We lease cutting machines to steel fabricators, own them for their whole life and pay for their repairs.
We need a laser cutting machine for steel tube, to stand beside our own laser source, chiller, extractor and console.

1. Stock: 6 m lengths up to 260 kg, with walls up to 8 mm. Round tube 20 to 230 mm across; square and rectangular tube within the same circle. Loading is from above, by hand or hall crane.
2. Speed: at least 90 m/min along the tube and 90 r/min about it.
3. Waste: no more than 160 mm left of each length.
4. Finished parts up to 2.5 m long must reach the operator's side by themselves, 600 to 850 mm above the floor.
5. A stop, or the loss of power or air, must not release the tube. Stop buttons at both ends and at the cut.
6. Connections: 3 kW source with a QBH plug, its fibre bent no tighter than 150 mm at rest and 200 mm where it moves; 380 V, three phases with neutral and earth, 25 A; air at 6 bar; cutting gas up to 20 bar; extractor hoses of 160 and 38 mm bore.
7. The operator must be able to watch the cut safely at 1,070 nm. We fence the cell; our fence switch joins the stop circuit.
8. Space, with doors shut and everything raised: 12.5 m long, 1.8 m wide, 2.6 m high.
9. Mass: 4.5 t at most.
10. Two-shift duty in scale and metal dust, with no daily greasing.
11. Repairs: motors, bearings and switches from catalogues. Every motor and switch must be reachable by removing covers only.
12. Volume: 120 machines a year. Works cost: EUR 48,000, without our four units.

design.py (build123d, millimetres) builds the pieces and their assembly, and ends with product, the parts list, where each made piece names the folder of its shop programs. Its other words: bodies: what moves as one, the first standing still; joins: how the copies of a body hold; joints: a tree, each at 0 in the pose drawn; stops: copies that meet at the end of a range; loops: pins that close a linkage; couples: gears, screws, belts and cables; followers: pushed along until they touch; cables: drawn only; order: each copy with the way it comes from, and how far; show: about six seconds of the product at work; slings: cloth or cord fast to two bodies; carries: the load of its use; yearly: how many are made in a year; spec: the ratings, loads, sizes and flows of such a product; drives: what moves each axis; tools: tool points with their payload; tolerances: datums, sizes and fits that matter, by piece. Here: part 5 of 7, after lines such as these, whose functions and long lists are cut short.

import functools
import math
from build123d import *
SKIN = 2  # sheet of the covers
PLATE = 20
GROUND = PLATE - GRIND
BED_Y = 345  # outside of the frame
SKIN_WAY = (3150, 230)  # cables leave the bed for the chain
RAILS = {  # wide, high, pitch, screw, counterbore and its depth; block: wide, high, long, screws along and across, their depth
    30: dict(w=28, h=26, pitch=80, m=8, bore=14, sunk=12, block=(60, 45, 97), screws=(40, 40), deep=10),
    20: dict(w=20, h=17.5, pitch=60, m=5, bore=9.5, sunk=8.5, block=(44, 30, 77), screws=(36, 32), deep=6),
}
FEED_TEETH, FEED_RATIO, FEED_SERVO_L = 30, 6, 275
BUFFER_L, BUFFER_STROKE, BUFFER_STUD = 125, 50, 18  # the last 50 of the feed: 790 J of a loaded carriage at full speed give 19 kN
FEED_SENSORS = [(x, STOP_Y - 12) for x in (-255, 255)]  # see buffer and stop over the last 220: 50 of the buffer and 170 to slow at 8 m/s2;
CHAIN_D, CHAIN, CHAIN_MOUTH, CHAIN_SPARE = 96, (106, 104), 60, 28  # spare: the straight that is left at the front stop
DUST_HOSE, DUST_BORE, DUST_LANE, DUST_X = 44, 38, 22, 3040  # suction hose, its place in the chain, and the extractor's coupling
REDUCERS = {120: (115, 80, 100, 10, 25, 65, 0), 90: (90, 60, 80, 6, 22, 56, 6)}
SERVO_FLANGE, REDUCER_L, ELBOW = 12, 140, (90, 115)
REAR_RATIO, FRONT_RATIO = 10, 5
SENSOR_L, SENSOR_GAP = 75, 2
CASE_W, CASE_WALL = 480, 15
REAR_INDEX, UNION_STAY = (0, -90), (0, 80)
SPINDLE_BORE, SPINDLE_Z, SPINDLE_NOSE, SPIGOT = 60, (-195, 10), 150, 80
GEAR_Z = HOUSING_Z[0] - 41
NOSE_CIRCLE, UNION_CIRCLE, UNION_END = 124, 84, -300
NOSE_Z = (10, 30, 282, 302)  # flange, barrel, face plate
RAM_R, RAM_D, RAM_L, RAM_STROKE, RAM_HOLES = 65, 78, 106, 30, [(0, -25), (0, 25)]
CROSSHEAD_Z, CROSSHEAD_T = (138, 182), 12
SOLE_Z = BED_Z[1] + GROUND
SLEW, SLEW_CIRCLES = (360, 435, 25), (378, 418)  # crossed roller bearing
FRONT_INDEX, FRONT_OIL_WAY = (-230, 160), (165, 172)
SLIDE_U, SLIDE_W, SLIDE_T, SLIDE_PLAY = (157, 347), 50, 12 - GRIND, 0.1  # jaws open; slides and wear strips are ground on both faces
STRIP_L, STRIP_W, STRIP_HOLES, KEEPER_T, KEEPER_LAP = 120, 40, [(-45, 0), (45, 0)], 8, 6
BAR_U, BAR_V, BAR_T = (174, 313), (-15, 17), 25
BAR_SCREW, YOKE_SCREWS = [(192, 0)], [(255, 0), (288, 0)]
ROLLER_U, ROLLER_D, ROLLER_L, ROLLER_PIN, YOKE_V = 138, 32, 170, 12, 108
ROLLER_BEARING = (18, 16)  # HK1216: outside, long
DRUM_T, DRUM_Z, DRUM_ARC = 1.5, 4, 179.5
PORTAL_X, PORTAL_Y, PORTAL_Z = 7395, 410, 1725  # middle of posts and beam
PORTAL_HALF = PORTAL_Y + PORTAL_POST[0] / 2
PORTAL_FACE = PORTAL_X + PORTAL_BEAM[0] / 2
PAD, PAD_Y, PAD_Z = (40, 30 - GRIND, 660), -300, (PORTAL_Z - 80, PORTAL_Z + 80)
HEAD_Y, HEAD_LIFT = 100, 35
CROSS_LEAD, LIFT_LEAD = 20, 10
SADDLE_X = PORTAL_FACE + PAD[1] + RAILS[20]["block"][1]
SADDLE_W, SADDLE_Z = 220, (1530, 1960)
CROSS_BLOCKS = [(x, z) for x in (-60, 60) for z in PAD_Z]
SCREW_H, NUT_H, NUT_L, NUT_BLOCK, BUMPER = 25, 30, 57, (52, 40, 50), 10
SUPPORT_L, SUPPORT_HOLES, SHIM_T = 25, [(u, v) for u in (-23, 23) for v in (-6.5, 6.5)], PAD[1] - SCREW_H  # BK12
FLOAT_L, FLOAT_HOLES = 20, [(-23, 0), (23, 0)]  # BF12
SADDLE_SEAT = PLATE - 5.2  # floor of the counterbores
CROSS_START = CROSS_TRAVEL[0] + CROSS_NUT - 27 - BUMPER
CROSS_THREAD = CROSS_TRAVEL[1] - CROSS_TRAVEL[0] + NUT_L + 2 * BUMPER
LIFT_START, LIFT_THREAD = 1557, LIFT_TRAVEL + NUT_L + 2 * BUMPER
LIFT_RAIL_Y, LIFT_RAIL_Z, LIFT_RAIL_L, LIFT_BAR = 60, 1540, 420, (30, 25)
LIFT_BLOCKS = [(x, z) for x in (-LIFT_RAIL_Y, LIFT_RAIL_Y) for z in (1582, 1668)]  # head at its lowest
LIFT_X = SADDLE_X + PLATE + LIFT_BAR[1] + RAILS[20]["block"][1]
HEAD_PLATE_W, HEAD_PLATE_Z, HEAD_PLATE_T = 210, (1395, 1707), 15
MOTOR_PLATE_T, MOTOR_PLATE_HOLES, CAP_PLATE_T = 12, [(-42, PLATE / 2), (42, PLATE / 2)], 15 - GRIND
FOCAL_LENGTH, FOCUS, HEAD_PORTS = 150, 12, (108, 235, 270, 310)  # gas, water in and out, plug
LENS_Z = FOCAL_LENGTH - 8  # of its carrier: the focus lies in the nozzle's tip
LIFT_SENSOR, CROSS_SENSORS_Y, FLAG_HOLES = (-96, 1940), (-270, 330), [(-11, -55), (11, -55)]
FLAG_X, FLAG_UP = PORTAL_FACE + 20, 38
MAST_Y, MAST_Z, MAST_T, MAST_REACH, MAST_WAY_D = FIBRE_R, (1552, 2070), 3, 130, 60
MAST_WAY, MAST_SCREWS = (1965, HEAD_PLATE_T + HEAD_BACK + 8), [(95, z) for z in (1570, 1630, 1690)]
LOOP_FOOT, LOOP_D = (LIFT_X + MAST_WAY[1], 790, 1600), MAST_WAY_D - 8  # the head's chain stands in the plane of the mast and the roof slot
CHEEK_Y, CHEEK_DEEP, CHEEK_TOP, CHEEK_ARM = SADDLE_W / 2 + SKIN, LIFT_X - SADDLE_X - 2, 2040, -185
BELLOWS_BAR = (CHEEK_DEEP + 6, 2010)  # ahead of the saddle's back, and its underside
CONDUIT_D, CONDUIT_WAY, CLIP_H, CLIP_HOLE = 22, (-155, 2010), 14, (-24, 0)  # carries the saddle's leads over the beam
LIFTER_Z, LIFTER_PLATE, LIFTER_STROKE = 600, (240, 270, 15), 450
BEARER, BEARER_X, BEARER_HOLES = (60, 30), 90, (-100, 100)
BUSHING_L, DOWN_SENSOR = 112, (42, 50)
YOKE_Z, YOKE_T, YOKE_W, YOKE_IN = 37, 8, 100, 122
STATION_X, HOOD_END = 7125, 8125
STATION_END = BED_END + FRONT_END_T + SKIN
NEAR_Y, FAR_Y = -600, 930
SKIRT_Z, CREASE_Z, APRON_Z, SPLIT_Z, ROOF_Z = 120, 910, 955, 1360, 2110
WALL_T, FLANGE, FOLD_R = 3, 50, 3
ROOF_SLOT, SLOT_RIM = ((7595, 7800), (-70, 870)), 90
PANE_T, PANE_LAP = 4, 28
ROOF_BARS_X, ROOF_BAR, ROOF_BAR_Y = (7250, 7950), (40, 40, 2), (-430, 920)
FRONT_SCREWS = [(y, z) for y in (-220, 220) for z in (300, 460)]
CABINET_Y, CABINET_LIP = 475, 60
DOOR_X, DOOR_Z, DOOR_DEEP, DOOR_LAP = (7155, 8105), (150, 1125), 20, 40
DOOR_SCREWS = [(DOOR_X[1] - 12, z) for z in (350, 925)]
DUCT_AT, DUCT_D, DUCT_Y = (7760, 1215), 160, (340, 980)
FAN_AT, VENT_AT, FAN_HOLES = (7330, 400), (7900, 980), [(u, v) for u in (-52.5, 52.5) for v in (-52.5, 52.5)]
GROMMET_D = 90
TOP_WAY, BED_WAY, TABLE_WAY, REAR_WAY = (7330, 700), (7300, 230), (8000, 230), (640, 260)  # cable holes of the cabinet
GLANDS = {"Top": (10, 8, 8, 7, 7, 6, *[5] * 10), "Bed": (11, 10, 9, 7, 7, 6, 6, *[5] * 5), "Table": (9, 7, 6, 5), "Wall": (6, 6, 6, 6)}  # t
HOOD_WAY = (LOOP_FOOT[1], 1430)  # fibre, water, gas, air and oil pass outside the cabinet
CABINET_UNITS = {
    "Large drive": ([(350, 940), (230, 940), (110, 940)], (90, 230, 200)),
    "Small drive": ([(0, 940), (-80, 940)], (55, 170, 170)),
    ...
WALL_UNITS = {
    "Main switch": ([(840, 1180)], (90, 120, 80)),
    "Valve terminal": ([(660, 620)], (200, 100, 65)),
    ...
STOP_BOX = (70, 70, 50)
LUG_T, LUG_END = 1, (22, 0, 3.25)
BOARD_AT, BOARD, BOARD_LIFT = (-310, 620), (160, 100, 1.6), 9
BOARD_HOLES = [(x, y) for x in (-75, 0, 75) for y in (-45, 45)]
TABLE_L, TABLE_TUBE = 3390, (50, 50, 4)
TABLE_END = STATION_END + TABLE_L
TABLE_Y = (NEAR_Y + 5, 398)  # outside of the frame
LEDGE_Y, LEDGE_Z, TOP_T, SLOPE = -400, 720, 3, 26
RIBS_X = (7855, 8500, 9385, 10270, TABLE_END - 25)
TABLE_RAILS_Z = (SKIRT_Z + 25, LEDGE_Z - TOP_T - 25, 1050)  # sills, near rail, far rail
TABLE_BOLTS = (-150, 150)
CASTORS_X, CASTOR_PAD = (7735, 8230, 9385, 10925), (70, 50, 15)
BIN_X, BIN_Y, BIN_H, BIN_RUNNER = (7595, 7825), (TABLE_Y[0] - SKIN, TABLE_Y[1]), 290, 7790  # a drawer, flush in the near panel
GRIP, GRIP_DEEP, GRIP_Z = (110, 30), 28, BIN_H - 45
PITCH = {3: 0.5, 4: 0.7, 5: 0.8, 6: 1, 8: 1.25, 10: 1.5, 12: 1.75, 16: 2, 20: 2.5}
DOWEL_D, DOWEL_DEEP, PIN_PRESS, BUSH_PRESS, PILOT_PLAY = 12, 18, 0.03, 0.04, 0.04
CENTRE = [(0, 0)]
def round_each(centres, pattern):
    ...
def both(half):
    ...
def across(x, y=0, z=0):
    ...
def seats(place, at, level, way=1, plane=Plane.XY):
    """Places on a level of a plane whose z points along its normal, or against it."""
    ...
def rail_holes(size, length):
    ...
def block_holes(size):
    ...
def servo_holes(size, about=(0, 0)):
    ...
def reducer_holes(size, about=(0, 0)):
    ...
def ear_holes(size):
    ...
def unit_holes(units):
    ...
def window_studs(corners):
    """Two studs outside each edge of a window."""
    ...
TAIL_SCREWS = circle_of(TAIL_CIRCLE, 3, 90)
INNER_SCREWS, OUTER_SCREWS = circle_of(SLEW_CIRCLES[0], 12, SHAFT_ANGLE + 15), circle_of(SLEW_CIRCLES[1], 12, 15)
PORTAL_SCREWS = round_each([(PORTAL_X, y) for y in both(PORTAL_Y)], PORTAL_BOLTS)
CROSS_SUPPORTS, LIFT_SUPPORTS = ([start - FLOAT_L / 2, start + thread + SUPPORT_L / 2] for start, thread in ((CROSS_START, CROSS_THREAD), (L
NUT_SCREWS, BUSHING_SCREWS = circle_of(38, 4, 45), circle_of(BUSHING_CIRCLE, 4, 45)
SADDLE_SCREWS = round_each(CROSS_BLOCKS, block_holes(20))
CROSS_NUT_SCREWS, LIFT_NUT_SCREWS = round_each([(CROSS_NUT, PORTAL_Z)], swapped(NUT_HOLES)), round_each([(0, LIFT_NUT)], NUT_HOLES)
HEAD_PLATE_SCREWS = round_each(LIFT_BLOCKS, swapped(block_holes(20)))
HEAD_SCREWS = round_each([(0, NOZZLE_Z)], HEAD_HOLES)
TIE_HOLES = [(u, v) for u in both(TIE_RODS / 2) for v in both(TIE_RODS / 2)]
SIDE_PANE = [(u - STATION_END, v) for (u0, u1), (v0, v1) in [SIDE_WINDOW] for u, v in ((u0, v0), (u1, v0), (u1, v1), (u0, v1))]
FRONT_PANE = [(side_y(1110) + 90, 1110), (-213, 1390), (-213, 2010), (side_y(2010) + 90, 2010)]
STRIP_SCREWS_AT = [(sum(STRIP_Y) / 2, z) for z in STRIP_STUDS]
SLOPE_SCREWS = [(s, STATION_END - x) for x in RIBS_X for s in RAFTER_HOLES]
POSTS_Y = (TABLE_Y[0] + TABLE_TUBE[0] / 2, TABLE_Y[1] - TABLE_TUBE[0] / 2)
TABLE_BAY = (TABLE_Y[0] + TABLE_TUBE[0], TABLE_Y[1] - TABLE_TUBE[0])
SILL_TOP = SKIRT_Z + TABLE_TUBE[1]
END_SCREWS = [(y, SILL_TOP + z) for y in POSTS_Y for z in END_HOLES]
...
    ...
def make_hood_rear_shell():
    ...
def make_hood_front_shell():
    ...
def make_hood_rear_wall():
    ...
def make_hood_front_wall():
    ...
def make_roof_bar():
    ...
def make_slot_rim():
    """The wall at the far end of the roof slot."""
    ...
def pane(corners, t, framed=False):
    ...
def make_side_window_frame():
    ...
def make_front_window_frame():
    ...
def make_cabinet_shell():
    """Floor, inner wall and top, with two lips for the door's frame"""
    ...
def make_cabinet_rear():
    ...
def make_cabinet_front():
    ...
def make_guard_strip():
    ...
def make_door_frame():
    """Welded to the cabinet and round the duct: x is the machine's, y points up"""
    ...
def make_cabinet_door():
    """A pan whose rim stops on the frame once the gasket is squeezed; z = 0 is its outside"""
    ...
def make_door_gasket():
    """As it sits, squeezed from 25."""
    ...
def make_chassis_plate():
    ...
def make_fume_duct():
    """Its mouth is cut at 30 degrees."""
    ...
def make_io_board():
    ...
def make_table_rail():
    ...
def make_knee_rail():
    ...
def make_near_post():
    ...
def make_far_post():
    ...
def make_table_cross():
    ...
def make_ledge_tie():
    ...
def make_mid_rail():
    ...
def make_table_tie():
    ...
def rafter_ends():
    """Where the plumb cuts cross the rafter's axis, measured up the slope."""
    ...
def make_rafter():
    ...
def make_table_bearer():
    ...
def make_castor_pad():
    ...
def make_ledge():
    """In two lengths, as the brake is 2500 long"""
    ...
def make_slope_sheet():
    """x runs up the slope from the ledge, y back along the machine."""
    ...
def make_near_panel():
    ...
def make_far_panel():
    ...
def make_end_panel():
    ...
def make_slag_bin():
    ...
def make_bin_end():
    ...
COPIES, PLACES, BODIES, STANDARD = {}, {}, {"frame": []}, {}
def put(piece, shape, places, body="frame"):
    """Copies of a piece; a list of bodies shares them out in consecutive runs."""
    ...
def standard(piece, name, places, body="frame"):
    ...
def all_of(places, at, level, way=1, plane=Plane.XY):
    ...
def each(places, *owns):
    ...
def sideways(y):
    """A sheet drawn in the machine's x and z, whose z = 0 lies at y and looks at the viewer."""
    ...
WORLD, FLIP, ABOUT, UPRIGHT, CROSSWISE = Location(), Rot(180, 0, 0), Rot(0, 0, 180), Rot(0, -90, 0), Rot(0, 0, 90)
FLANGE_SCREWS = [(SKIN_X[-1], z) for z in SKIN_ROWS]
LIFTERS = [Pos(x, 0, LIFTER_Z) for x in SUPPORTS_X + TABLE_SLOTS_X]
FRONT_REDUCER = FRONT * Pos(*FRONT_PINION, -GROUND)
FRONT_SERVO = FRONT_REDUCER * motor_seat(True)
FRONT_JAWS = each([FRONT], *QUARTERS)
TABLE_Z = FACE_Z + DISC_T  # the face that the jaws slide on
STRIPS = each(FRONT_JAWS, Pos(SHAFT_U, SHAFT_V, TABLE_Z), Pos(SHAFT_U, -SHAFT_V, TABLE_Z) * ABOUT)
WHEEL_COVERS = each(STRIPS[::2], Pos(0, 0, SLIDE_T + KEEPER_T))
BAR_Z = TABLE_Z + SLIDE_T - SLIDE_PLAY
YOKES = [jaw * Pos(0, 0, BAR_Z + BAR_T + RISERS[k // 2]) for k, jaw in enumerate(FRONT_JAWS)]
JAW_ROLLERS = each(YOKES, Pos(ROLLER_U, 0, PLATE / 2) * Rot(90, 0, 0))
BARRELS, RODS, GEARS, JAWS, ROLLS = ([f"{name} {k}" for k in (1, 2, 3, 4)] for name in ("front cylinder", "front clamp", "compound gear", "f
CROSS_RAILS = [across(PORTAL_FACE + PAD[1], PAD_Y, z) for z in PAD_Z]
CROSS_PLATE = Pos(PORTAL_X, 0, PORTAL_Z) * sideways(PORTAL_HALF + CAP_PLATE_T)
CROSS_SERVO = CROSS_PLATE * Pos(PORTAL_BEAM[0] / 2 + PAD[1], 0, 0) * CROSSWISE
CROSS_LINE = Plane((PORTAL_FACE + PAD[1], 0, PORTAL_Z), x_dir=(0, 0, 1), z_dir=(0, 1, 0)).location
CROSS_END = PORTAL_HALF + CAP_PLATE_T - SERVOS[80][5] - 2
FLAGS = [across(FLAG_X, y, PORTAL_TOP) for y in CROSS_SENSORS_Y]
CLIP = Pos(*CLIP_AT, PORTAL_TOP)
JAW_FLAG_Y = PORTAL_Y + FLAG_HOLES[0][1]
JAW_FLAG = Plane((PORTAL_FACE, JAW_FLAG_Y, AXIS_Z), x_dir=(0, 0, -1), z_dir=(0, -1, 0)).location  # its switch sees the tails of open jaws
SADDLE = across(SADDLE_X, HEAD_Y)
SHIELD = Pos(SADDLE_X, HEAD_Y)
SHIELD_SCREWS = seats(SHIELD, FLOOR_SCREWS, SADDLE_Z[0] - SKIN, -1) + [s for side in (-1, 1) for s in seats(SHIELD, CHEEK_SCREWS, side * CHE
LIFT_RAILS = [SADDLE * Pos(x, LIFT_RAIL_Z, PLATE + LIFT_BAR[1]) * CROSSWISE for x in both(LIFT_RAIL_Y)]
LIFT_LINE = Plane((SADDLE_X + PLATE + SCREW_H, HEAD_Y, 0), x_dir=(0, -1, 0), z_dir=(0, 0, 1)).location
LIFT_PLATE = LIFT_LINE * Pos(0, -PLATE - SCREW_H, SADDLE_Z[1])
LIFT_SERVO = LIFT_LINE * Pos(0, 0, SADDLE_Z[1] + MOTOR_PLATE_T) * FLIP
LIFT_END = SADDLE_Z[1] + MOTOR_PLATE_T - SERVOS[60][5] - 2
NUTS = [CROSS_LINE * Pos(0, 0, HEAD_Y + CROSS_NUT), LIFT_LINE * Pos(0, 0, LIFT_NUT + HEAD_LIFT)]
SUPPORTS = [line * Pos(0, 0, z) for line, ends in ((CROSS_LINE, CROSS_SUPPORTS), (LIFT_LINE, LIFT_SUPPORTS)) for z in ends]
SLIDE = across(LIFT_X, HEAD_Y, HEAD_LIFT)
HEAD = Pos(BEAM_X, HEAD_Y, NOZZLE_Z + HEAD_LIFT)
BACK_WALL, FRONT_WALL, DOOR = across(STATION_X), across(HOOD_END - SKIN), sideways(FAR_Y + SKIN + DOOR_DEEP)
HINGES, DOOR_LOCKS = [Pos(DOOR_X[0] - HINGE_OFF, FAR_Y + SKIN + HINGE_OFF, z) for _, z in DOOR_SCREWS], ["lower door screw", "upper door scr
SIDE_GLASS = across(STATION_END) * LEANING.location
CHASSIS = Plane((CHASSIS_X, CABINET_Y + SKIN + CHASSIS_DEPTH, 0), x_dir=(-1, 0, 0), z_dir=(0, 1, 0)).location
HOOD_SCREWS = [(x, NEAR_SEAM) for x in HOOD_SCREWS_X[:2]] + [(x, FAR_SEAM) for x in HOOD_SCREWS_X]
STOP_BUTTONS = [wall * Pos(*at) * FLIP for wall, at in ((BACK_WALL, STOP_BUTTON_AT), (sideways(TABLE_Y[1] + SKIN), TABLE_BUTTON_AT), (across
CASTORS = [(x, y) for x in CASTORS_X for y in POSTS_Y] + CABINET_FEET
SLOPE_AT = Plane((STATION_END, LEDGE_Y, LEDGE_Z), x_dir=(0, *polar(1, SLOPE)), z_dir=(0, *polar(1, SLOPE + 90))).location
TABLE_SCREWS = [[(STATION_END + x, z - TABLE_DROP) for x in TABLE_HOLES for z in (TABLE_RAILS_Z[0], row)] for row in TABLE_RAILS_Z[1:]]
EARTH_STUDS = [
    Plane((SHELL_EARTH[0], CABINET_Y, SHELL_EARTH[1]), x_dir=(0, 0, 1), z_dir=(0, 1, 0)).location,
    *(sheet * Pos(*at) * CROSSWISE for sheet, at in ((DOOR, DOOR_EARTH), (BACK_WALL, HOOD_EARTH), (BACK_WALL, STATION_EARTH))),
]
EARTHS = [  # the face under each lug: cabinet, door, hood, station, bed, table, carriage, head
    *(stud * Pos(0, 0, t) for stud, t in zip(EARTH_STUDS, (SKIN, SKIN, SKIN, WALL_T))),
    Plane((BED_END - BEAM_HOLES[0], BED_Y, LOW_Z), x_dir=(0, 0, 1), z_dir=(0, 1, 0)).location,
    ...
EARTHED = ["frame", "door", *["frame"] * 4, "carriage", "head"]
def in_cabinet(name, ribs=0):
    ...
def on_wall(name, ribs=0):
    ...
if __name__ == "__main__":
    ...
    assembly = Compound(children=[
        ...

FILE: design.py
        *put("Wear strip", make_wear_strip(), STRIPS, "front chuck"),  # Wear strip
        *put("Keeper plate", make_keeper_plate(), each(STRIPS, Pos(0, 0, SLIDE_T)), "front chuck"),  # Keeper plate
        *standard("Keeper screw", "ISO4762 M8x30", all_of(STRIPS[1::2], STRIP_HOLES, SLIDE_T + KEEPER_T) + all_of(WHEEL_COVERS, STRIP_HOLES, DRUM_T), "front chuck"),  # Keeper screw
        *put("Wheel cover", make_wheel_cover(), WHEEL_COVERS, "front chuck"),  # Wheel cover
        *put("Jaw slide", make_jaw_slide(), each(FRONT_JAWS, Pos(0, 0, TABLE_Z)), JAWS),  # Jaw slide
        *put("Jaw rack", make_jaw_rack(), each(FRONT_JAWS, Pos(0, 0, BAR_Z)), JAWS),  # Jaw rack
        *standard("Jaw rack screw", "ISO10642 M8x35", all_of(FRONT_JAWS, BAR_SCREW, BAR_Z + BAR_T), JAWS),  # Jaw rack screw
        *put("Low riser", make_low_riser(), each(FRONT_JAWS[:2], Pos(0, 0, BAR_Z + BAR_T)), JAWS[:2]),  # Low riser
        *put("High riser", make_high_riser(), each(FRONT_JAWS[2:], Pos(0, 0, BAR_Z + BAR_T)), JAWS[2:]),  # High riser
        *put("Roller yoke", make_roller_yoke(), YOKES, JAWS),  # Roller yoke
        *standard("Yoke screw", "ISO4762 M8x65", all_of(YOKES[:2], YOKE_SCREWS, PLATE), JAWS[:2]),  # Yoke screw
        *standard("Long yoke screw", "ISO4762 M8x100", all_of(YOKES[2:], YOKE_SCREWS, PLATE), JAWS[2:]),  # Long yoke screw
        *put("Roller pin", make_roller_pin(), JAW_ROLLERS, JAWS),  # Roller pin
        *put("Jaw roller", make_jaw_roller(), JAW_ROLLERS, ROLLS),  # Jaw roller
        *put("Roller bush", make_sleeve(ROLLER_PIN + 0.04, ROLLER_BEARING[0] + BUSH_PRESS, ROLLER_BEARING[1]), each(each(JAW_ROLLERS, WORLD, FLIP), Pos(0, 0, ROLLER_L / 2 - ROLLER_BEARING[1])), ROLLS),  # Roller bush
        *put("Front reducer", make_reducer(90, True), [FRONT_REDUCER]),  # Front reducer
        *put("Front reducer input", make_reducer_input(True), [FRONT_SERVO], "front rotor"),  # Front reducer input
        *put("Front reducer output", make_reducer_output(90, True), [FRONT_REDUCER * Rot(0, 0, -90)], "front pinion"),  # Front reducer output
        *standard("Front reducer screw", "ISO4762 M6x30", seats(FRONT_REDUCER, reducer_holes(90), GROUND)),  # Front reducer screw
        *put("Front servo", make_servo(130, 170), [FRONT_SERVO]),  # Front servo
        *put("Front servo rotor", make_servo_rotor(130, 170), [FRONT_SERVO], "front rotor"),  # Front servo rotor
        *standard("Front servo screw", "ISO4762 M8x25", seats(FRONT_SERVO, servo_holes(130), -SERVO_FLANGE, -1)),  # Front servo screw

        *put("Portal foot", make_portal_foot(), [Pos(PORTAL_X, y, SOLE_Z) for y in both(PORTAL_Y)]),  # Portal foot
        *standard("Portal bolt", "ISO4762 M12x40", seats(WORLD, PORTAL_SCREWS, SOLE_Z + PLATE)),  # Portal bolt
        *put("Portal post", make_portal_post(), [Pos(PORTAL_X, y, SOLE_Z + PLATE) * UPRIGHT for y in both(PORTAL_Y)]),  # Portal post
        *put("Portal beam", make_portal_beam(), [Pos(PORTAL_X, -PORTAL_HALF, PORTAL_Z) * CROSSWISE]),  # Portal beam
        *put("Beam cap", make_beam_cap(), [Pos(PORTAL_X, 0, PORTAL_Z) * sideways(-PORTAL_HALF)]),  # Beam cap
        *put("Cross motor plate", make_cross_motor_plate(), [CROSS_PLATE]),  # Cross motor plate
        *put("Rail pad", make_rail_pad(), each(CROSS_RAILS, Pos(0, 0, -PAD[1]))),  # Rail pad
        *put("Cross rail", make_rail(20, PAD[2]), CROSS_RAILS),  # Cross rail
        *standard("Cross rail screw", "ISO4762 M5x20", all_of(CROSS_RAILS, rail_holes(20, PAD[2]), RAILS[20]["h"] - RAILS[20]["sunk"])),  # Cross rail screw
        *put("Cross block", make_block(20), seats(SADDLE, CROSS_BLOCKS, -RAILS[20]["block"][1]), "saddle"),  # Cross block
        *put("Support shim", make_support_shim(), [across(PORTAL_FACE, y, PORTAL_Z) * CROSSWISE for y in CROSS_SUPPORTS]),  # Support shim
        *put("Floating support", make_screw_support(10, FLOAT_L, FLOAT_HOLES), SUPPORTS[::2], ["frame", "saddle"]),  # Floating support
        *put("Fixed support", make_screw_support(12, SUPPORT_L, SUPPORT_HOLES), SUPPORTS[1::2], ["frame", "saddle"]),  # Fixed support
        *standard("Support screw", "ISO4762 M6x45", [s for place, at in zip(SUPPORTS, (FLOAT_HOLES, SUPPORT_HOLES) * 2) for s in seats(place, at, -7.5, -1, Plane.XZ)], ["frame", "saddle"]),  # Support screw
        *put("Buffer ring", make_sleeve(17, 32, BUMPER), [place * face for place, face in zip(SUPPORTS, (Pos(0, 0, FLOAT_L / 2), FLIP * Pos(0, 0, SUPPORT_L / 2)) * 2)], ["frame", "saddle"]),  # Buffer ring
        *put("Cross screw", make_ball_screw(CROSS_THREAD, CROSS_END - CROSS_START - CROSS_THREAD), [CROSS_LINE * Pos(0, 0, CROSS_START)], "cross screw"),  # Cross screw
        *put("Cross nut", make_ball_nut(), NUTS[:1], "saddle"),  # Cross nut
        *put("Lift screw", make_ball_screw(LIFT_THREAD, LIFT_END - LIFT_START - LIFT_THREAD), [LIFT_LINE * Pos(0, 0, LIFT_START)], "lift screw"),  # Lift screw
        *put("Lift nut", make_ball_nut(), NUTS[1:], "head"),  # Lift nut
        *put("Screw lock nut", make_screw_nut(), each(SUPPORTS[1::2], Pos(0, 0, SUPPORT_L / 2 + 0.02)), ["cross screw", "lift screw"]),  # Screw lock nut
        *put("Nut bracket", make_nut_bracket(), NUTS, ["saddle", "head"]),  # Nut bracket
        *standard("Ball nut screw", "ISO4762 M5x20", all_of(NUTS, NUT_SCREWS, 30), ["saddle", "head"]),  # Ball nut screw
        *put("Cross coupling", make_coupling(80), [CROSS_LINE * Pos(0, 0, CROSS_END)], "cross screw"),  # Cross coupling
        *put("Cross servo", make_servo(80, 125), [CROSS_SERVO]),  # Cross servo
        *put("Cross servo rotor", make_servo_rotor(80, 125), [CROSS_SERVO], "cross screw"),  # Cross servo rotor
        *standard("Cross servo screw", "ISO4762 M6x25", seats(CROSS_SERVO, servo_holes(80), -SERVO_FLANGE, -1)),  # Cross servo screw
        *put("Sensor bracket", make_sensor_bracket(), [*FLAGS, JAW_FLAG]),  # Sensor bracket
        *standard("Sensor bracket screw", "ISO4762 M5x12", all_of([*FLAGS, JAW_FLAG], FLAG_HOLES, -4, -1, Plane.XZ)),  # Sensor bracket screw
        *put("Cross switch", make_sensor(), all_of(FLAGS, [(0, FLAG_UP)], SADDLE_X - FLAG_X - SENSOR_GAP, -1)),  # Cross switch
        *standard("Cross switch nut", "ISO4035 M12x1", all_of([*FLAGS, JAW_FLAG], [(0, FLAG_UP)], 0)),  # Cross switch nut
        *put("Jaw switch", make_sensor(), seats(JAW_FLAG, [(0, FLAG_UP)], JAW_FLAG_Y - BAR_U[1] - SENSOR_GAP, -1)),  # Jaw switch
        *put("Conduit clip", make_conduit_clip(), [CLIP]),  # Conduit clip
        *put("Saddle", make_saddle(), [SADDLE], "saddle"),  # Saddle
        *standard("Saddle screw", "ISO4762 M5x20", seats(SADDLE, SADDLE_SCREWS, SADDLE_SEAT), "saddle"),  # Saddle screw
        *standard("Cross nut screw", "ISO4762 M5x25", seats(SADDLE, CROSS_NUT_SCREWS, SADDLE_SEAT), "saddle"),  # Cross nut screw
        *put("Rail bar", make_rail_bar(), each(LIFT_RAILS, Pos(0, 0, -LIFT_BAR[1])), "saddle"),  # Rail bar
        *put("Lift rail", make_rail(20, LIFT_RAIL_L), LIFT_RAILS, "saddle"),  # Lift rail
        *standard("Lift rail screw", "ISO4762 M5x45", all_of(LIFT_RAILS, rail_holes(20, LIFT_RAIL_L), RAILS[20]["h"] - RAILS[20]["sunk"]), "saddle"),  # Lift rail screw
        *put("Lift block", make_block(20), each(seats(SLIDE, LIFT_BLOCKS, -RAILS[20]["block"][1]), CROSSWISE), "head"),  # Lift block
        *put("Lift motor plate", make_lift_motor_plate(), [LIFT_PLATE], "saddle"),  # Lift motor plate
        *standard("Motor plate screw", "ISO4762 M6x25", seats(LIFT_PLATE, MOTOR_PLATE_HOLES, MOTOR_PLATE_T), "saddle"),  # Motor plate screw
        *put("Lift coupling", make_coupling(60), [LIFT_LINE * Pos(0, 0, LIFT_END)], "lift screw"),  # Lift coupling
        *put("Lift servo", make_servo(60, 130), [LIFT_SERVO], "saddle"),  # Lift servo
        *put("Lift servo rotor", make_servo_rotor(60, 130), [LIFT_SERVO], "lift screw"),  # Lift servo rotor
        *standard("Lift servo screw", "ISO4762 M5x20", seats(LIFT_SERVO, servo_holes(60), -SERVO_FLANGE, -1), "saddle"),  # Lift servo screw
        *put("Lift switch", make_sensor(), seats(SADDLE, [LIFT_SENSOR], LIFT_X - SADDLE_X - SENSOR_GAP, -1), "saddle"),  # Lift switch
        *standard("Lift switch nut", "ISO4035 M12x1", seats(SADDLE, [LIFT_SENSOR], PLATE), "saddle"),  # Lift switch nut
        *put("Lift cheek", make_lift_cheek(), [SHIELD * sideways(y) for y in (SKIN - CHEEK_Y, CHEEK_Y)], "saddle"),  # Lift cheek
        *put("Lift floor", make_lift_floor(), [Pos(SADDLE_X, HEAD_Y, SADDLE_Z[0])], "saddle"),  # Lift floor
        *put("Bellows bar", make_bellows_bar(), [Pos(SADDLE_X + BELLOWS_BAR[0], HEAD_Y, BELLOWS_BAR[1])], "saddle"),  # Bellows bar
        *standard("Shield screw", "ISO7380 M5x12", SHIELD_SCREWS, "saddle"),  # Shield screw
        *put("Conduit grommet", make_grommet(SKIN, CONDUIT_D + 8), seats(SHIELD, [CONDUIT_WAY], CHEEK_Y - SKIN, 1, Plane.XZ), "saddle"),  # Conduit grommet
        *put("Near bellows", make_cross_bellows(PORTAL_HALF + HEAD_Y - CHEEK_Y), [Pos(PORTAL_FACE, 0, PORTAL_Z) * sideways(HEAD_Y - CHEEK_Y)]),  # Near bellows
        *put("Far bellows", make_cross_bellows(PORTAL_HALF - HEAD_Y - CHEEK_Y), [Pos(PORTAL_FACE, 0, PORTAL_Z) * sideways(PORTAL_HALF)]),  # Far bellows
        *put("Lift bellows", make_lift_bellows(), [Pos(SADDLE_X + BELLOWS_BAR[0], HEAD_Y, HEAD_PLATE_Z[1] + HEAD_LIFT)], "saddle"),  # Lift bellows

        *put("Head plate", make_head_plate(), [SLIDE], "head"),  # Head plate
        *standard("Head plate screw", "ISO4762 M5x20", seats(SLIDE, HEAD_PLATE_SCREWS, HEAD_PLATE_T), "head"),  # Head plate screw
        *standard("Lift nut screw", "ISO4762 M5x25", seats(SLIDE, LIFT_NUT_SCREWS, HEAD_PLATE_T), "head"),  # Lift nut screw
        *put("Fibre mast", make_fibre_mast(), [SLIDE], "head"),  # Fibre mast
        *standard("Mast screw", "ISO4762 M5x16", seats(SLIDE, MAST_SCREWS, HEAD_PLATE_T + MAST_T), "head"),  # Mast screw
        *put("Loop stand", make_loop_stand(), [Pos(*LOOP_FOOT)]),  # Loop stand
        *put("Mast grommet", make_grommet(MAST_T, MAST_WAY_D), [*seats(SLIDE, [MAST_WAY], MAST_Y - MAST_T, 1, Plane.YZ), Pos(*LOOP_FOOT)], ["head", "frame"]),  # Mast grommet
        *put("Cutting head", make_cutting_head(), [HEAD], "head"),  # Cutting head
        *put("Focus lens", make_lens_carrier(), [HEAD * Pos(0, 0, LENS_Z)], "focus"),  # Focus lens
        *standard("Head screw", "ISO4762 M6x20", seats(SLIDE, HEAD_SCREWS, HEAD_PLATE_T + 8), "head"),  # Head screw
        *put("Ceramic ring", make_ceramic_ring(), [HEAD], "head"),  # Ceramic ring
        *put("Nozzle", make_nozzle(), [HEAD], "head"),  # Nozzle
        *put("Fibre plug", make_fibre_plug(), [HEAD], "head"),  # Fibre plug

        *put("Station side", make_station_side(), [BACK_WALL]),  # Station side
        *put("Station rear", make_station_rear(), [BACK_WALL]),  # Station rear
        *put("Station front", make_station_front(), [across(STATION_END - SKIN)]),  # Station front
        *standard("Station flange screw", "ISO7380 M6x16", seats(sideways(-BED_Y), FLANGE_SCREWS, SKIN + WALL_T) + seats(sideways(BED_Y), FLANGE_SCREWS, -SKIN - WALL_T, -1)),  # Station flange screw
        *standard("Station front screw", "ISO7380 M6x12", seats(across(STATION_END), FRONT_SCREWS, 0)),  # Station front screw
        *put("Stop box", make_unit(STOP_BOX), STOP_BUTTONS),  # Stop box
        *put("Stop button", make_mushroom(), each(STOP_BUTTONS, Pos(0, 0, STOP_BOX[2]))),  # Stop button
        *standard("Stop box screw", "ISO7380 M5x10", all_of(STOP_BUTTONS, ear_holes(STOP_BOX), 3)),  # Stop box screw
        *standard("Stop box nut", "CLINCH M5", [s for place, t in zip(STOP_BUTTONS, (WALL_T, SKIN)) for s in seats(place, ear_holes(STOP_BOX), -t, -1)]),  # Stop box nut
        *put("Cabinet shell", make_cabinet_shell(), [BACK_WALL]),  # Cabinet shell
        *put("Cabinet rear", make_cabinet_rear(), [BACK_WALL]),  # Cabinet rear
        *put("Cabinet front", make_cabinet_front(), [FRONT_WALL]),  # Cabinet front
        *put("Guard strip", make_guard_strip(), [across(HOOD_END)]),  # Guard strip
        *standard("Strip stud", "STUD M5x12", seats(across(HOOD_END), STRIP_SCREWS_AT, WALL_T, -1)),  # Strip stud
        *standard("Strip nut", "ISO4032 M5", seats(FRONT_WALL, STRIP_SCREWS_AT, 0, -1)),  # Strip nut
        *put("Chassis plate", make_chassis_plate(), [CHASSIS]),  # Chassis plate
        *put("Fume duct", make_fume_duct(), [Plane((DUCT_AT[0], DUCT_Y[0], DUCT_AT[1]), x_dir=(0, 0, 1), z_dir=(0, 1, 0)).location]),  # Fume duct
        *in_cabinet("Large drive", 8),  # Large drive
        *in_cabinet("Small drive", 5),  # Small drive
        *in_cabinet("Controller", 14),  # Controller
        *in_cabinet("Breaker", 2),  # Breaker
        *in_cabinet("Mains filter"),  # Mains filter
        *in_cabinet("Contactor"),  # Contactor
        *in_cabinet("Power supply", 6),  # Power supply
        *in_cabinet("Safety relay"),  # Safety relay
        *in_cabinet("Height controller"),  # Height controller
        *in_cabinet("Branch breaker", 1),  # Branch breaker
        *in_cabinet("Earth bar", 9),  # Earth bar
        *standard("Chassis screw", "ISO7380 M5x10", seats(CHASSIS, unit_holes(CABINET_UNITS), 3)),  # Chassis screw
        *standard("Chassis nut", "CLINCH M5", seats(CHASSIS, unit_holes(CABINET_UNITS), -WALL_T, -1)),  # Chassis nut
        *standard("Earth stud", "STUD M6x16", EARTH_STUDS, EARTHED[:4]),  # Earth stud
        *put("Earth lug", make_earth_lug(), EARTHS, EARTHED),  # Earth lug
        *standard("Earth nut", "ISO4032 M6", each(EARTHS[:4], Pos(0, 0, LUG_T)), EARTHED[:4]),  # Earth nut
        *standard("Earth screw", "ISO4762 M6x12", each(EARTHS[4:], Pos(0, 0, LUG_T)), EARTHED[4:]),  # Earth screw
        *standard("Board standoff", "STANDOFF M3x12", seats(CHASSIS * Pos(*BOARD_AT), BOARD_HOLES, -WALL_T)),  # Board standoff
        *put("IO board", make_io_board(), [CHASSIS * Pos(*BOARD_AT, BOARD_LIFT)]),  # IO board
        *standard("Board screw", "ISO4762 M3x8", seats(CHASSIS * Pos(*BOARD_AT), BOARD_HOLES, BOARD_LIFT + BOARD[2])),  # Board screw
        *on_wall("Main switch"),  # Main switch
        *on_wall("Valve terminal", 2),  # Valve terminal
        *on_wall("Air regulator"),  # Air regulator
        *on_wall("Gas valve"),  # Gas valve
        *on_wall("Lubricator"),  # Lubricator
        *on_wall("Media panel", 3),  # Media panel
        *standard("Wall screw", "ISO7380 M5x10", seats(BACK_WALL, unit_holes(WALL_UNITS), -3, -1)),  # Wall screw
        *standard("Wall nut", "CLINCH M5", seats(BACK_WALL, unit_holes(WALL_UNITS), WALL_T)),  # Wall nut
        *put("Grommet", make_grommet(SKIN), [sideways(BED_Y + SKIN) * Pos(*SKIN_WAY), sideways(TABLE_Y[1] + SKIN) * Pos(*TABLE_WAY), BACK_WALL * Pos(*HOOD_WAY)]),  # Grommet
        *put("Top gland", make_gland("Top"), [Pos(*TOP_WAY, SPLIT_Z - SKIN)]),  # Top gland
        *put("Bed gland", make_gland("Bed"), [sideways(CABINET_Y + SKIN) * Pos(*BED_WAY)]),  # Bed gland
        *put("Table gland", make_gland("Table"), [sideways(CABINET_Y + SKIN) * Pos(*TABLE_WAY)]),  # Table gland
        *put("Wall grommet", make_gland("Wall", WALL_T), [BACK_WALL * Pos(*REAR_WAY)]),  # Wall grommet
        *put("Door frame", make_door_frame(), [sideways(FAR_Y + SKIN)]),  # Door frame
        *put("Hinge pin", make_hinge_pin(), HINGES),  # Hinge pin
        *put("Hinge socket", make_hinge_socket(), HINGES, "door"),  # Hinge socket
        *put("Cabinet door", make_cabinet_door(), [DOOR], "door"),  # Cabinet door
        *put("Door gasket", make_door_gasket(), [DOOR], "door"),  # Door gasket
        *standard("Door nut", "CLINCH M6", seats(DOOR, DOOR_SCREWS, DOOR_DEEP + SKIN)),  # Door nut
        *standard("Door screw", "ISO7380 M6x30", seats(DOOR, DOOR_SCREWS, 0, -1), DOOR_LOCKS),  # Door screw
        *put("Fan", make_fan(), [DOOR * Pos(*FAN_AT, SKIN)], "door"),  # Fan
        *put("Vent filter", make_vent_filter(), [DOOR * Pos(*VENT_AT, SKIN)], "door"),  # Vent filter
        *standard("Fan screw", "ISO7380 M5x12", seats(DOOR, round_each([FAN_AT, VENT_AT], FAN_HOLES), 0, -1), "door"),  # Fan screw
        *put("Hood rear shell", make_hood_rear_shell(), [across(STATION_X + SKIN)]),  # Hood rear shell
        *put("Hood front shell", make_hood_front_shell(), [across(STATION_END)]),  # Hood front shell
        *put("Hood rear wall", make_hood_rear_wall(), [BACK_WALL]),  # Hood rear wall
        *put("Hood front wall", make_hood_front_wall(), [FRONT_WALL]),  # Hood front wall
        *put("Roof bar", make_roof_bar(), [Pos(x, ROOF_BAR_Y[0], ROOF_Z - SKIN - ROOF_BAR[1] / 2) * CROSSWISE for x in ROOF_BARS_X]),  # Roof bar
        *put("Slot rim", make_slot_rim(), [sideways(ROOF_SLOT[1][1] + SKIN)]),  # Slot rim
        *standard("Hood nut", "CLINCH M6", seats(WORLD, HOOD_SCREWS, SPLIT_Z - SKIN, -1)),  # Hood nut
        *standard("Hood screw", "ISO7380 M6x12", seats(WORLD, HOOD_SCREWS, SPLIT_Z + SKIN)),  # Hood screw
        *put("Side pane", pane(SIDE_PANE, PANE_T), [SIDE_GLASS * Pos(0, 0, -SKIN - PANE_T)]),  # Side pane
        *put("Side window frame", make_side_window_frame(), [SIDE_GLASS * Pos(0, 0, -2 * SKIN - PANE_T)]),  # Side window frame
        *put("Front pane", pane(FRONT_PANE, PANE_T), [FRONT_WALL * Pos(0, 0, -PANE_T)]),  # Front pane
        *put("Front window frame", make_front_window_frame(), [FRONT_WALL * Pos(0, 0, -SKIN - PANE_T)]),  # Front window frame
        *standard("Window stud", "STUD M5x16", seats(SIDE_GLASS, window_studs(SIDE_PANE), 0, -1) + seats(FRONT_WALL, window_studs(FRONT_PANE), SKIN, -1)),  # Window stud
        *standard("Window nut", "ISO4032 M5", seats(SIDE_GLASS, window_studs(SIDE_PANE), -2 * SKIN - PANE_T, -1) + seats(FRONT_WALL, window_studs(FRONT_PANE), -SKIN - PANE_T, -1)),  # Window nut

        *put("Table rail", make_table_rail(), [Pos(STATION_END, POSTS_Y[0], z) for z in TABLE_RAILS_Z[:2]] + [Pos(TABLE_END, POSTS_Y[1], z) * ABOUT for z in TABLE_RAILS_Z[::2]]),  # Table rail
        *put("Knee rail", make_knee_rail(), [Pos(STATION_END, LEDGE_Y - TABLE_TUBE[0] / 2, TABLE_RAILS_Z[1])]),  # Knee rail
        *put("Near post", make_near_post(), [Pos(x, POSTS_Y[0], SILL_TOP) * UPRIGHT for x in RIBS_X]),  # Near post
        *put("Far post", make_far_post(), [Pos(x, POSTS_Y[1], SILL_TOP) * UPRIGHT for x in RIBS_X]),  # Far post
        *put("Table cross", make_table_cross(), [Pos(x, TABLE_BAY[0], TABLE_RAILS_Z[0]) * CROSSWISE for x in (*RIBS_X, BIN_RUNNER)]),  # Table cross
        *put("Table tie", make_table_tie(), [Pos(STATION_END + TABLE_TUBE[0] / 2, TABLE_BAY[0], TABLE_RAILS_Z[0]) * CROSSWISE]),  # Table tie
        *put("Ledge tie", make_ledge_tie(), [Pos(x, TABLE_BAY[0], TABLE_RAILS_Z[1]) * CROSSWISE for x in RIBS_X]),  # Ledge tie
        *put("Mid rail", make_mid_rail(), [Pos(x + TABLE_TUBE[0] / 2, y, LIFTER_Z - BEARER[1] / 2) for x in RIBS_X[1:3] for y in POSTS_Y]),  # Mid rail
        *put("Table bearer", make_table_bearer(), all_of(LIFTERS[3:], [(x, 0) for x in both(BEARER_X)], 0)),  # Table bearer
        *put("Rafter", make_rafter(), [SLOPE_AT * Pos(rafter_ends()[0] - 30, STATION_END - x, -TOP_T - TABLE_TUBE[1] / 2) for x in RIBS_X]),  # Rafter
        *put("Ledge", make_ledge(), [across(STATION_END + k * TABLE_L / 2) for k in range(2)]),  # Ledge
        *put("Castor pad", make_castor_pad(), seats(WORLD, CASTORS, SKIRT_Z)),  # Castor pad
        *put("Castor", make_castor(), seats(WORLD, CASTORS, 0)),  # Castor
        *standard("Table bolt", "ISO4762 M12x20", seats(across(STATION_END), [(y, TABLE_RAILS_Z[0]) for y in TABLE_BOLTS], TABLE_TUBE[2])),  # Table bolt
        *put("Slope sheet", make_slope_sheet(), [SLOPE_AT]),  # Slope sheet
        *standard("Slope screw", "ISO10642 M4x10", seats(SLOPE_AT, SLOPE_SCREWS, 0)),  # Slope screw
        *put("Near panel", make_near_panel(), [Pos(STATION_END, 0, 0) * sideways(TABLE_Y[0])]),  # Near panel
        *put("Far panel", make_far_panel(), [Pos(STATION_END, 0, 0) * sideways(TABLE_Y[1] + SKIN)]),  # Far panel
        *put("End panel", make_end_panel(), [across(TABLE_END)]),  # End panel
        *standard("Panel screw", "ISO7380 M4x8", seats(sideways(TABLE_Y[0]), TABLE_SCREWS[0], SKIN) + seats(sideways(TABLE_Y[1]), TABLE_SCREWS[1], -SKIN, -1) + seats(across(TABLE_END), END_SCREWS, SKIN)),  # Panel screw
        *put("Slag bin", make_slag_bin(), [across(BIN_X[0], 0, SILL_TOP)]),  # Slag bin
        *put("Bin end", make_bin_end(), [across(x, 0, SILL_TOP) for x in (BIN_X[0], BIN_X[1] - SKIN)]),  # Bin end
        *put("Drawer grip", make_drawer_grip(), [sideways(BIN_Y[0] + SKIN) * Pos(sum(BIN_X) / 2, SILL_TOP + GRIP_Z)]),  # Drawer grip
    ])


# ---------------------------------------------------------------- The product

S235, S355, DC01, C45, ALLOY, ALU = "mild steel S235", "structural steel S355", "steel DC01", "steel C45", "alloy steel 42CrMo4", "aluminium 6061-T6"
DX51D = "galvanised steel DX51D"
BLUE, AZURE, WHITE, PALE, GREY, DARK = "#0b4c78 paint", "#0585ee paint", "#f0f0ee paint", "#cfcec9 paint", "#474744 paint", "#1f2124 paint"
BRIGHT, BLACKED, ANODISED = "steel", "blackened steel", "aluminium"
MADE = [
    (S235, DARK, "Top beam, Low beam, Bed post, Top cross, Low cross, Foot plate, Joint plate, Front end plate, Sole plate, Bed bearer, Lifter plate, Lifter yoke, Carriage plate, "
                 "Rear foot, Rear upright, Case wall, Case lid, Chain bracket, Front foot, Front upright, Stand rib, Portal foot, Portal post, Portal beam, Beam cap, Cross motor plate, "
                 "Rail pad, Support shim, Sensor bracket"),
    (S235, GREY, "Table rail, Knee rail, Near post, Far post, Table cross, Table tie, Ledge tie, Mid rail, Table bearer, Rafter, Castor pad"),
    (S235, BLUE, "Rear end plate"),
    (S235, PALE, "Rear rail seat, Rear rack seat, Front rail seat, Front rack seat, Fume duct"),
    (S235, WHITE, "Roof bar"),
    (S235, "zinc steel", "End stop, Buffer lug, Drive plate"),
    (S355, "zinc steel", "Crosshead"),
    ("cast iron", BLACKED, "Guide plate"),
    (S355, "#8e8e8b paint", "Nose flange, Nose barrel"),
    (S355, "nickel", "Back disc, Face disc, Chuck hub, Air sleeve"),
    (S355, BLACKED, "Bearing housing, Bearing cap, Inner spacer, Outer spacer, Roller yoke, Keeper plate, Low riser, High riser"),
    (C45, BLACKED, "Roller axle, Ram spacer, Long push rod, Short push rod, Jaw link, Jaw base, Jaw plate, Chuck pillar, Jaw slide, Gear ring, Ring gear"),
    (ALLOY, BLACKED, "Spindle, Rear gear, Chuck pinion, Pinion sleeve, Wheel shaft, Jaw rack, Stepped jaw, Jaw roller, Ring bush, Pivot bush"),
    ("hardened shaft steel", BRIGHT, "Guide rod, Roller pin"),
    ("phosphor bronze", "bronze", "Wear strip"),
    ("stainless steel 304", "stainless steel", "Dust pipe, Chuck drum, Wheel cover"),
    (ALU, ANODISED, "Saddle, Head plate, Nut bracket, Rail bar, Lift motor plate, Air ring, Dust spigot, Bellows bar"),
    (DC01, BLUE, "Rear skin, Far skin, Front skin, Far front skin, Hatch, Rear trough, Front trough, Station side, Station rear, Cabinet rear, Door frame, Cabinet door, Near panel, Far panel, "
                 "Slag bin, Bin end"),
    (DC01, AZURE, "Station front, Cabinet front, End panel"),
    (DC01, WHITE, "Hood rear shell, Hood front shell, Hood rear wall, Hood front wall, Side window frame, Front window frame, Pit guard, Fibre mast, Slot rim"),
    (DC01, PALE, "Cover shell, Cover front, Cover back, Chassis plate"),
    (DC01, GREY, "Rear deck, Front deck, Slope sheet, Ledge, Cabinet shell, Loop stand"),
    (DC01, DARK, "Case top, Pinion guard, Guard back, Lift cheek, Lift floor"),
    (DC01, "#d8d24a paint", "Guard strip"),
    ("PA6", "black plastic", "Support roller"),
    ("FR4", "green", "IO board"),
    (S235, DARK, "Shelf bracket"),
    (DX51D, "zinc steel", "Glide shelf"),
]


def thread(male, d, start, end, pitch=None):
    return {"male": male, "d": d, "pitch": pitch or PITCH[d], "from": list(start), "to": list(end)}


def taps(at, m, span, plane=Plane.XY, pitch=None):
    return [thread(False, m, *(plane.from_local_coords((u, v, w)) for w in span), pitch) for u, v in at]


def bought(name, grams, finish="steel", material="steel", threads=(), **more):
    return {"bought": name, "grams": grams, "finish": finish, "material": material, **({"threads": list(threads)} if threads else {}), **more}


def guide(kind, size, rail_grams, block_grams):
    name, high = f"profile rail guide HGH{size}, {kind.lower()} axis{', blocks with oil cartridges' * (size < 30)}", RAILS[size]["block"][1]
    return {f"{kind} rail": bought(name, rail_grams), f"{kind} block": bought(name, block_grams, threads=taps(block_holes(size), RAILS[size]["m"], (high, high - RAILS[size]["deep"])))}


def servo(kind, rating, grams):
    name = f"AC servo motor {rating} 3000 r/min with absolute encoder"
    return {f"{kind} servo": bought(name, 0.75 * grams, "black paint", "aluminium"), f"{kind} servo rotor": bought(name, 0.25 * grams)}


def reducer(kind, size, ratio, grams, elbow=False):
    name, m = f"{'right-angle ' * elbow}planetary reducer size {size}, {ratio}:1, with clamp hub", REDUCERS[size][3]
    threads = taps(reducer_holes(size), m, (0, -2 * m)) + taps(servo_holes(130), 8, (0, 16), Plane(motor_seat(elbow)))
    return {f"{kind} reducer": bought(name, 0.75 * grams, ANODISED, threads=threads), f"{kind} reducer input": bought(name, 0.08 * grams), f"{kind} reducer output": bought(name, 0.17 * grams)}


def ball_screw(kind, lead, length):
    name, journal = f"ball screw 16 x {lead}, ground, flanged nut with wipers and oil cartridge", length + SUPPORT_L
    return {f"{kind} screw": bought(name, 1.5 * length + 80, threads=[thread(True, 12, (0, 0, journal - 1), (0, 0, journal + 10), 1)]), f"{kind} nut": bought(name, 230)}


def pair(name, first, second):
    return {piece: bought(name, *data) for piece, *data in (first, second)}


def fitting(tube):
    return bought(f"push-in air fitting M10 for {tube} mm tube, thread coated with sealant", 18, "nickel", "brass", [thread(True, 10, (0, 0, 0), (0, 0, -7))])


def grommet(d):
    return bought(f"cable grommet for a hole of {d}", round(d / 3), "black rubber", "rubber EPDM")


def gland(name):
    return bought(f"multi-cable grommet IP54 for a hole of {GROMMET_D}, {len(GLANDS[name])} cables", 60, "black rubber", "rubber EPDM")


def way_cover(size, shut, drawn_out, grams):
    return bought(f"pleated bellows {size}, {shut} to {drawn_out} long, spark-proof cloth, ends with adhesive tape", grams, "black fabric", "fabric")


SWITCH = bought("inductive proximity switch M12x1, range 4 mm on all metals, 24 V PNP", 50, "nickel", "brass", [thread(True, 12, (0, 0, 0), (0, 0, SENSOR_L), 1)])
RACK_SET = "helical rack and pinion set, module 2, hardened and ground, pinion with shrink disc"
HEAD_UNIT = f"fibre laser cutting head 3 kW, focal length {FOCAL_LENGTH}, with focus motor 24 V"
LIFT_UNIT = "electric servo cylinder size 63 x 450, lead 10, belt 1.25:1, 220 V 750 W servo motor with built-in drive, brake and safe torque off"
BOUGHT = {
    **guide("Feed", 30, 16100, 880), **guide("Cross", 20, 1460, 300), **guide("Lift", 20, 930, 300),
    **servo("Feed", "380 V 3 kW, 24 V spring brake 16 N m,", 13500), **servo("Rear", "380 V 1 kW", 5500), **servo("Front", "380 V 1.5 kW", 7000),
    **servo("Cross", "220 V 750 W", 2600), **servo("Lift", "220 V 400 W, 24 V holding brake,", 1700),
    **reducer("Feed", 120, FEED_RATIO, 7500), **reducer("Rear", 90, REAR_RATIO, 4200), **reducer("Front", 90, FRONT_RATIO, 6400, True),
    **ball_screw("Cross", CROSS_LEAD, CROSS_THREAD), **ball_screw("Lift", LIFT_LEAD, LIFT_THREAD),
    "Rack": bought(RACK_SET, 4100, BLACKED),
    "Feed pinion": bought(RACK_SET, 800, BLACKED),
    **pair("ball bearing 6004-2RS", ("Roller inner race", 22), ("Roller outer race", 47)),
    **pair("angular contact ball bearing 7020, 100 x 150 x 24", ("Spindle inner race", 480), ("Spindle outer race", 770)),
    **pair("crossed roller bearing 360 x 435 x 25, sealed, two dowel holes in each ring", ("Chuck inner race", 3500, BRIGHT, "steel", taps(INNER_SCREWS, 8, (SLEW[2] + 1, 1))), ("Chuck outer race", 4000, BRIGHT, "steel", taps(OUTER_SCREWS, 8, (0, SLEW[2])))),
    **pair("hollow rotary union, 4 air passages", ("Union rotor", 900), ("Union body", 600, ANODISED, "aluminium", taps(TAIL_SCREWS, 4, (UNION_END, UNION_END + 10)))),
    **pair(LIFT_UNIT, ("Lift cylinder", 10500, ANODISED, "aluminium", taps(TIE_HOLES, 8, (0, -16))), ("Lift cylinder rod", 1550, "chrome", "steel", [thread(True, 16, (0, 0, YOKE_Z), (0, 0, YOKE_Z + 32), 1.5)])),
    **pair("round compact tandem air cylinder 63 x 30, two pistons, with double pilot check valve", ("Jaw cylinder", 1050, ANODISED, "aluminium", taps(RAM_HOLES, 6, (0, 11))), ("Jaw cylinder rod", 400, "chrome", "steel", taps(CENTRE, 10, (CROSSHEAD_Z[0] - NOSE_Z[1], CROSSHEAD_Z[0] - NOSE_Z[1] - 16)))),
    **pair("round air cylinder 63 x 70 with rear eye, rod eye and double pilot check valve", ("Swing cylinder", 1100, ANODISED, "aluminium"), ("Swing cylinder rod", 330, "chrome")),
    **pair(HEAD_UNIT, ("Cutting head", 3300, ANODISED, "aluminium", [thread(False, 22, (0, 0, 34), (0, 0, 42), 1)]), ("Focus lens", 150, "clear", "glass")),
    "Ceramic ring": bought("ceramic nozzle holder 28", 25, "white plastic", "ceramic", [thread(True, 22, (0, 0, 34), (0, 0, 42), 1), thread(False, 11, (0, 0, 16), (0, 0, 26), 1)]),
    "Nozzle": bought("cutting nozzle 1.5, M11", 12, "copper", "copper", [thread(True, 11, (0, 0, 16), (0, 0, 22), 1)]),
    "Fibre plug": bought("QBH fibre plug with bayonet clamp", 300, "stainless steel"),
    "Linear bushing": bought("flanged linear ball bushing LMF25L", 540),
    "Lock nut": bought("lock nut KMK20 with locking insert, M100x2", 780, threads=[thread(False, 100, (0, 0, 0), (0, 0, 20), 2)]),
    "Screw lock nut": bought("lock nut RN12 with set screw, M12x1", 14, BLACKED, threads=[thread(False, 12, (0, 0, 0), (0, 0, 8), 1)]),
    "Roller spacer": bought("spacer ring 20 x 26 x 4", 7),
    "Earth lug": bought("ring cable lug 4 mm2 for M6", 3, "nickel", "copper"),
    "Spindle key": bought("parallel key DIN 6885 A 16 x 10 x 28", 31),
    "Shaft bush": bought("bronze bush 16 x 20 x 12", 11, "bronze", "sintered bronze"),
    "Roller bush": bought("sealed needle bush HK1216-2RS, 12 x 18 x 16", 12),
    "Rotary seal": bought("rotary seal ring for a bore of 290, section 4.2 x 3.5, PTFE on NBR", 16, "black rubber", "rubber NBR"),
    "Fixed support": bought("screw support BK12 with paired angular contact bearings", 410, BLACKED),
    "Floating support": bought("screw support BF12 with ball bearing", 300, BLACKED),
    "Buffer ring": bought("polyurethane buffer ring 17 x 32 x 10", 7, "black rubber", "rubber"),
    "Cross coupling": bought("flexible disc coupling with clamp hubs 10 / 19", 110, ANODISED, "aluminium"),
    "Lift coupling": bought("flexible disc coupling with clamp hubs 10 / 14", 60, ANODISED, "aluminium"),
    **pair("hydraulic shock absorber, stroke 50, 1000 J in an emergency stop, M16 tail", ("Buffer", 1100, BLACKED, "steel", [thread(True, 16, (0, 0, 0), (0, 0, -BUFFER_STUD))]), ("Buffer plunger", 150, "chrome")),
    "Levelling foot": bought("levelling foot 140, M20", 1400, DARK, threads=[thread(True, 20, (0, 0, 19), (0, 0, 85))]),
    "Castor": bought("levelling castor GD-80, M12 stem", 1200, WHITE, "aluminium", [thread(True, 12, (0, 0, SKIRT_Z - CASTOR_PAD[2]), (0, 0, SKIRT_Z - 2))]),
    "Chain end": bought(f"end bracket of a closed energy chain {CHAIN_D}", 240, "black plastic", "PA6"),
    "Dust coupling": bought("hose coupling 38 on a foot", 110, ANODISED, "aluminium"),
    "Conduit clip": bought("clip for corrugated conduit 22", 12, "black plastic", "PA6"),
    "Oil distributor": bought("oil distributor with six metering valves for 4 mm tube", 220, "brass", "brass"),
    "Near bellows": way_cover("242 x 76", 70, 620, 220),
    "Far bellows": way_cover("242 x 76", 70, 620, 220),
    "Lift bellows": way_cover("210 x 15", 40, 330, 70),
    "Hinge pin": bought("weld-on lift-off hinge 16 x 100, pin half", 95, BLUE),
    "Hinge socket": bought("weld-on lift-off hinge 16 x 100, socket half", 70, BLUE),
    "Drawer grip": bought("weld-in recessed grip 120 x 55", 170, BLUE),
    "Door gasket": bought("self-adhesive foam strip 15 x 25", 170, "black rubber", "foam"),
    **dict.fromkeys(("Down switch", "Feed switch", "Index switch", "Cross switch", "Lift switch", "Jaw switch"), SWITCH),
    "Ring fitting": fitting(8), "Hub fitting": fitting(6),
    "Grommet": grommet(GROMMET_D), "Mast grommet": grommet(MAST_WAY_D), "Hose grommet": grommet(DUST_HOSE + 8), "Conduit grommet": grommet(CONDUIT_D + 8),
    "Top gland": gland("Top"), "Bed gland": gland("Bed"), "Table gland": gland("Table"), "Wall grommet": gland("Wall"),
    "Side pane": bought("laser filter pane OD6 at 1070 nm, 450 x 1005 x 4", 2150, "#34342f plastic", "acrylic"),
    "Front pane": bought("laser filter pane OD6 at 1070 nm, four-cornered, 4 thick", 950, "#353a45 plastic", "acrylic"),
    **pair("emergency stop button in its box, two channels, 24 V", ("Stop box", 150, "yellow plastic", "PC"), ("Stop button", 30, "red plastic", "PC")),
    "Large drive": bought("servo drive 380 V 3 kW, 8 A, 24 A peak, with braking resistor, brake output, safe torque off and speed monitor", 2700, "dark grey plastic", "aluminium"),
    "Small drive": bought("servo drive 220 V 750 W, 5 A, 15 A peak, with brake output", 1200, "dark grey plastic", "aluminium"),
    "Controller": bought("industrial computer with motion controller, 24 V 60 W", 2000, "black paint", "aluminium"),
    "Breaker": bought("circuit breaker 3 poles 400 V 20 A", 380, "white plastic", "PA6 V0"),
    "Branch breaker": bought("circuit breaker 2 poles 230 V 10 A", 250, "white plastic", "PA6 V0"),
    "Earth bar": bought("earth terminal bar, ten ways to 10 mm2", 220, "brass", "brass"),
    "Mains filter": bought("mains filter 3 phases 400 V 25 A", 1200, "zinc steel"),
    "Contactor": bought("contactor 400 V 32 A, coil 24 V", 550, "grey plastic", "PA6 V0"),
    "Power supply": bought("power supply 230 V to 24 V 10 A", 1000, ANODISED, "aluminium"),
    "Safety relay": bought("safety relay, two channels, 24 V, with instant contacts and contacts delayed 0.5 s", 350, "yellow plastic", "PC V0"),
    "Height controller": bought("capacitive height controller 24 V", 450, "black paint", "aluminium"),
    "Main switch": bought("enclosed main switch 3 poles 400 V 32 A with mains inlet", 450, "grey plastic", "PC V0"),
    "Valve terminal": bought("valve terminal, three 5/3 valves with vented centre, 24 V 1 W a coil, each with pressure regulator and pressure switch", 1500, ANODISED, "aluminium"),
    "Air regulator": bought("air filter regulator G3/8 with pressure switch", 600, "grey plastic", "aluminium"),
    "Gas valve": bought("proportional cutting gas valve 20 bar, 24 V", 650, "black paint", "aluminium"),
    "Lubricator": bought("central lubricator 1 l, 24 V 20 W", 1900, "grey plastic", "aluminium"),
    "Media panel": bought("media panel: fibre clamp and water couplings outside, sealed console plugs", 500, ANODISED, "aluminium"),
    "Fan": bought("filter fan 120 x 38, 24 V 5 W", 300, "black plastic", "PBT-GF30", taps(FAN_HOLES, 5, (0, 14))),
    "Vent filter": bought("outlet filter 120 x 16 with mat, IP54", 90, "black plastic", "PBT-GF30", taps(FAN_HOLES, 5, (0, 14))),
}
PIECES = {name: {"folder": name.lower().replace(" ", "_"), "material": material, "finish": finish} for material, finish, names in MADE for name in names.split(", ")}
PIECES["Hood hatch"] = {**PIECES["Hatch"], "finish": WHITE}
PIECES["Turquoise roller"] = {**PIECES["Support roller"], "finish": "#19b5b0 plastic"}
PIECES["Spindle"]["threads"] = [thread(True, 100, (0, 0, SPINDLE_Z[0]), (0, 0, GEAR_Z + 3), 2)]
for piece, at, span in (
    ("Lifter plate", [DOWN_SENSOR], (0, LIFTER_PLATE[2])), ("Carriage plate", FEED_SENSORS, (0, GROUND)), ("Case lid", [REAR_INDEX], (0, CASE_WALL)),
    ("Front upright", [FRONT_INDEX], (-GROUND, 0)), ("Sensor bracket", [(0, FLAG_UP)], (-4, 0)), ("Saddle", [LIFT_SENSOR], (0, PLATE)),
):
    PIECES[piece]["threads"] = taps(at, 12, span, pitch=1)  # for the switches

AHEAD, BACK, FAR, NEAR, UP, DOWN = [1, 0, 0], [-1, 0, 0], [0, 1, 0], [0, -1, 0], [0, 0, 1], [0, 0, -1]


def listed(vector):
    return [round(c, 4) for c in vector]


def point(place, *local):
    return listed((place * Pos(*local)).position)


def way(place, *local):
    return listed((place * Pos(*local)).position - place.position)


def mouth(fitting):
    return point(PLACES.get(fitting, WORLD), 0, 0, 15)


def named(names, keep=None):
    """Copies from a list of names, in which a piece stands for all its copies; keep picks among them by their middles."""
    found = [copy for name in names.split(", ") for copy in COPIES if name in (copy, copy.rpartition("-")[0])]
    return [copy for copy in found if not keep or keep(box(copy).center())]


@functools.cache
def box(copy):
    return COPIES[copy].bounding_box()
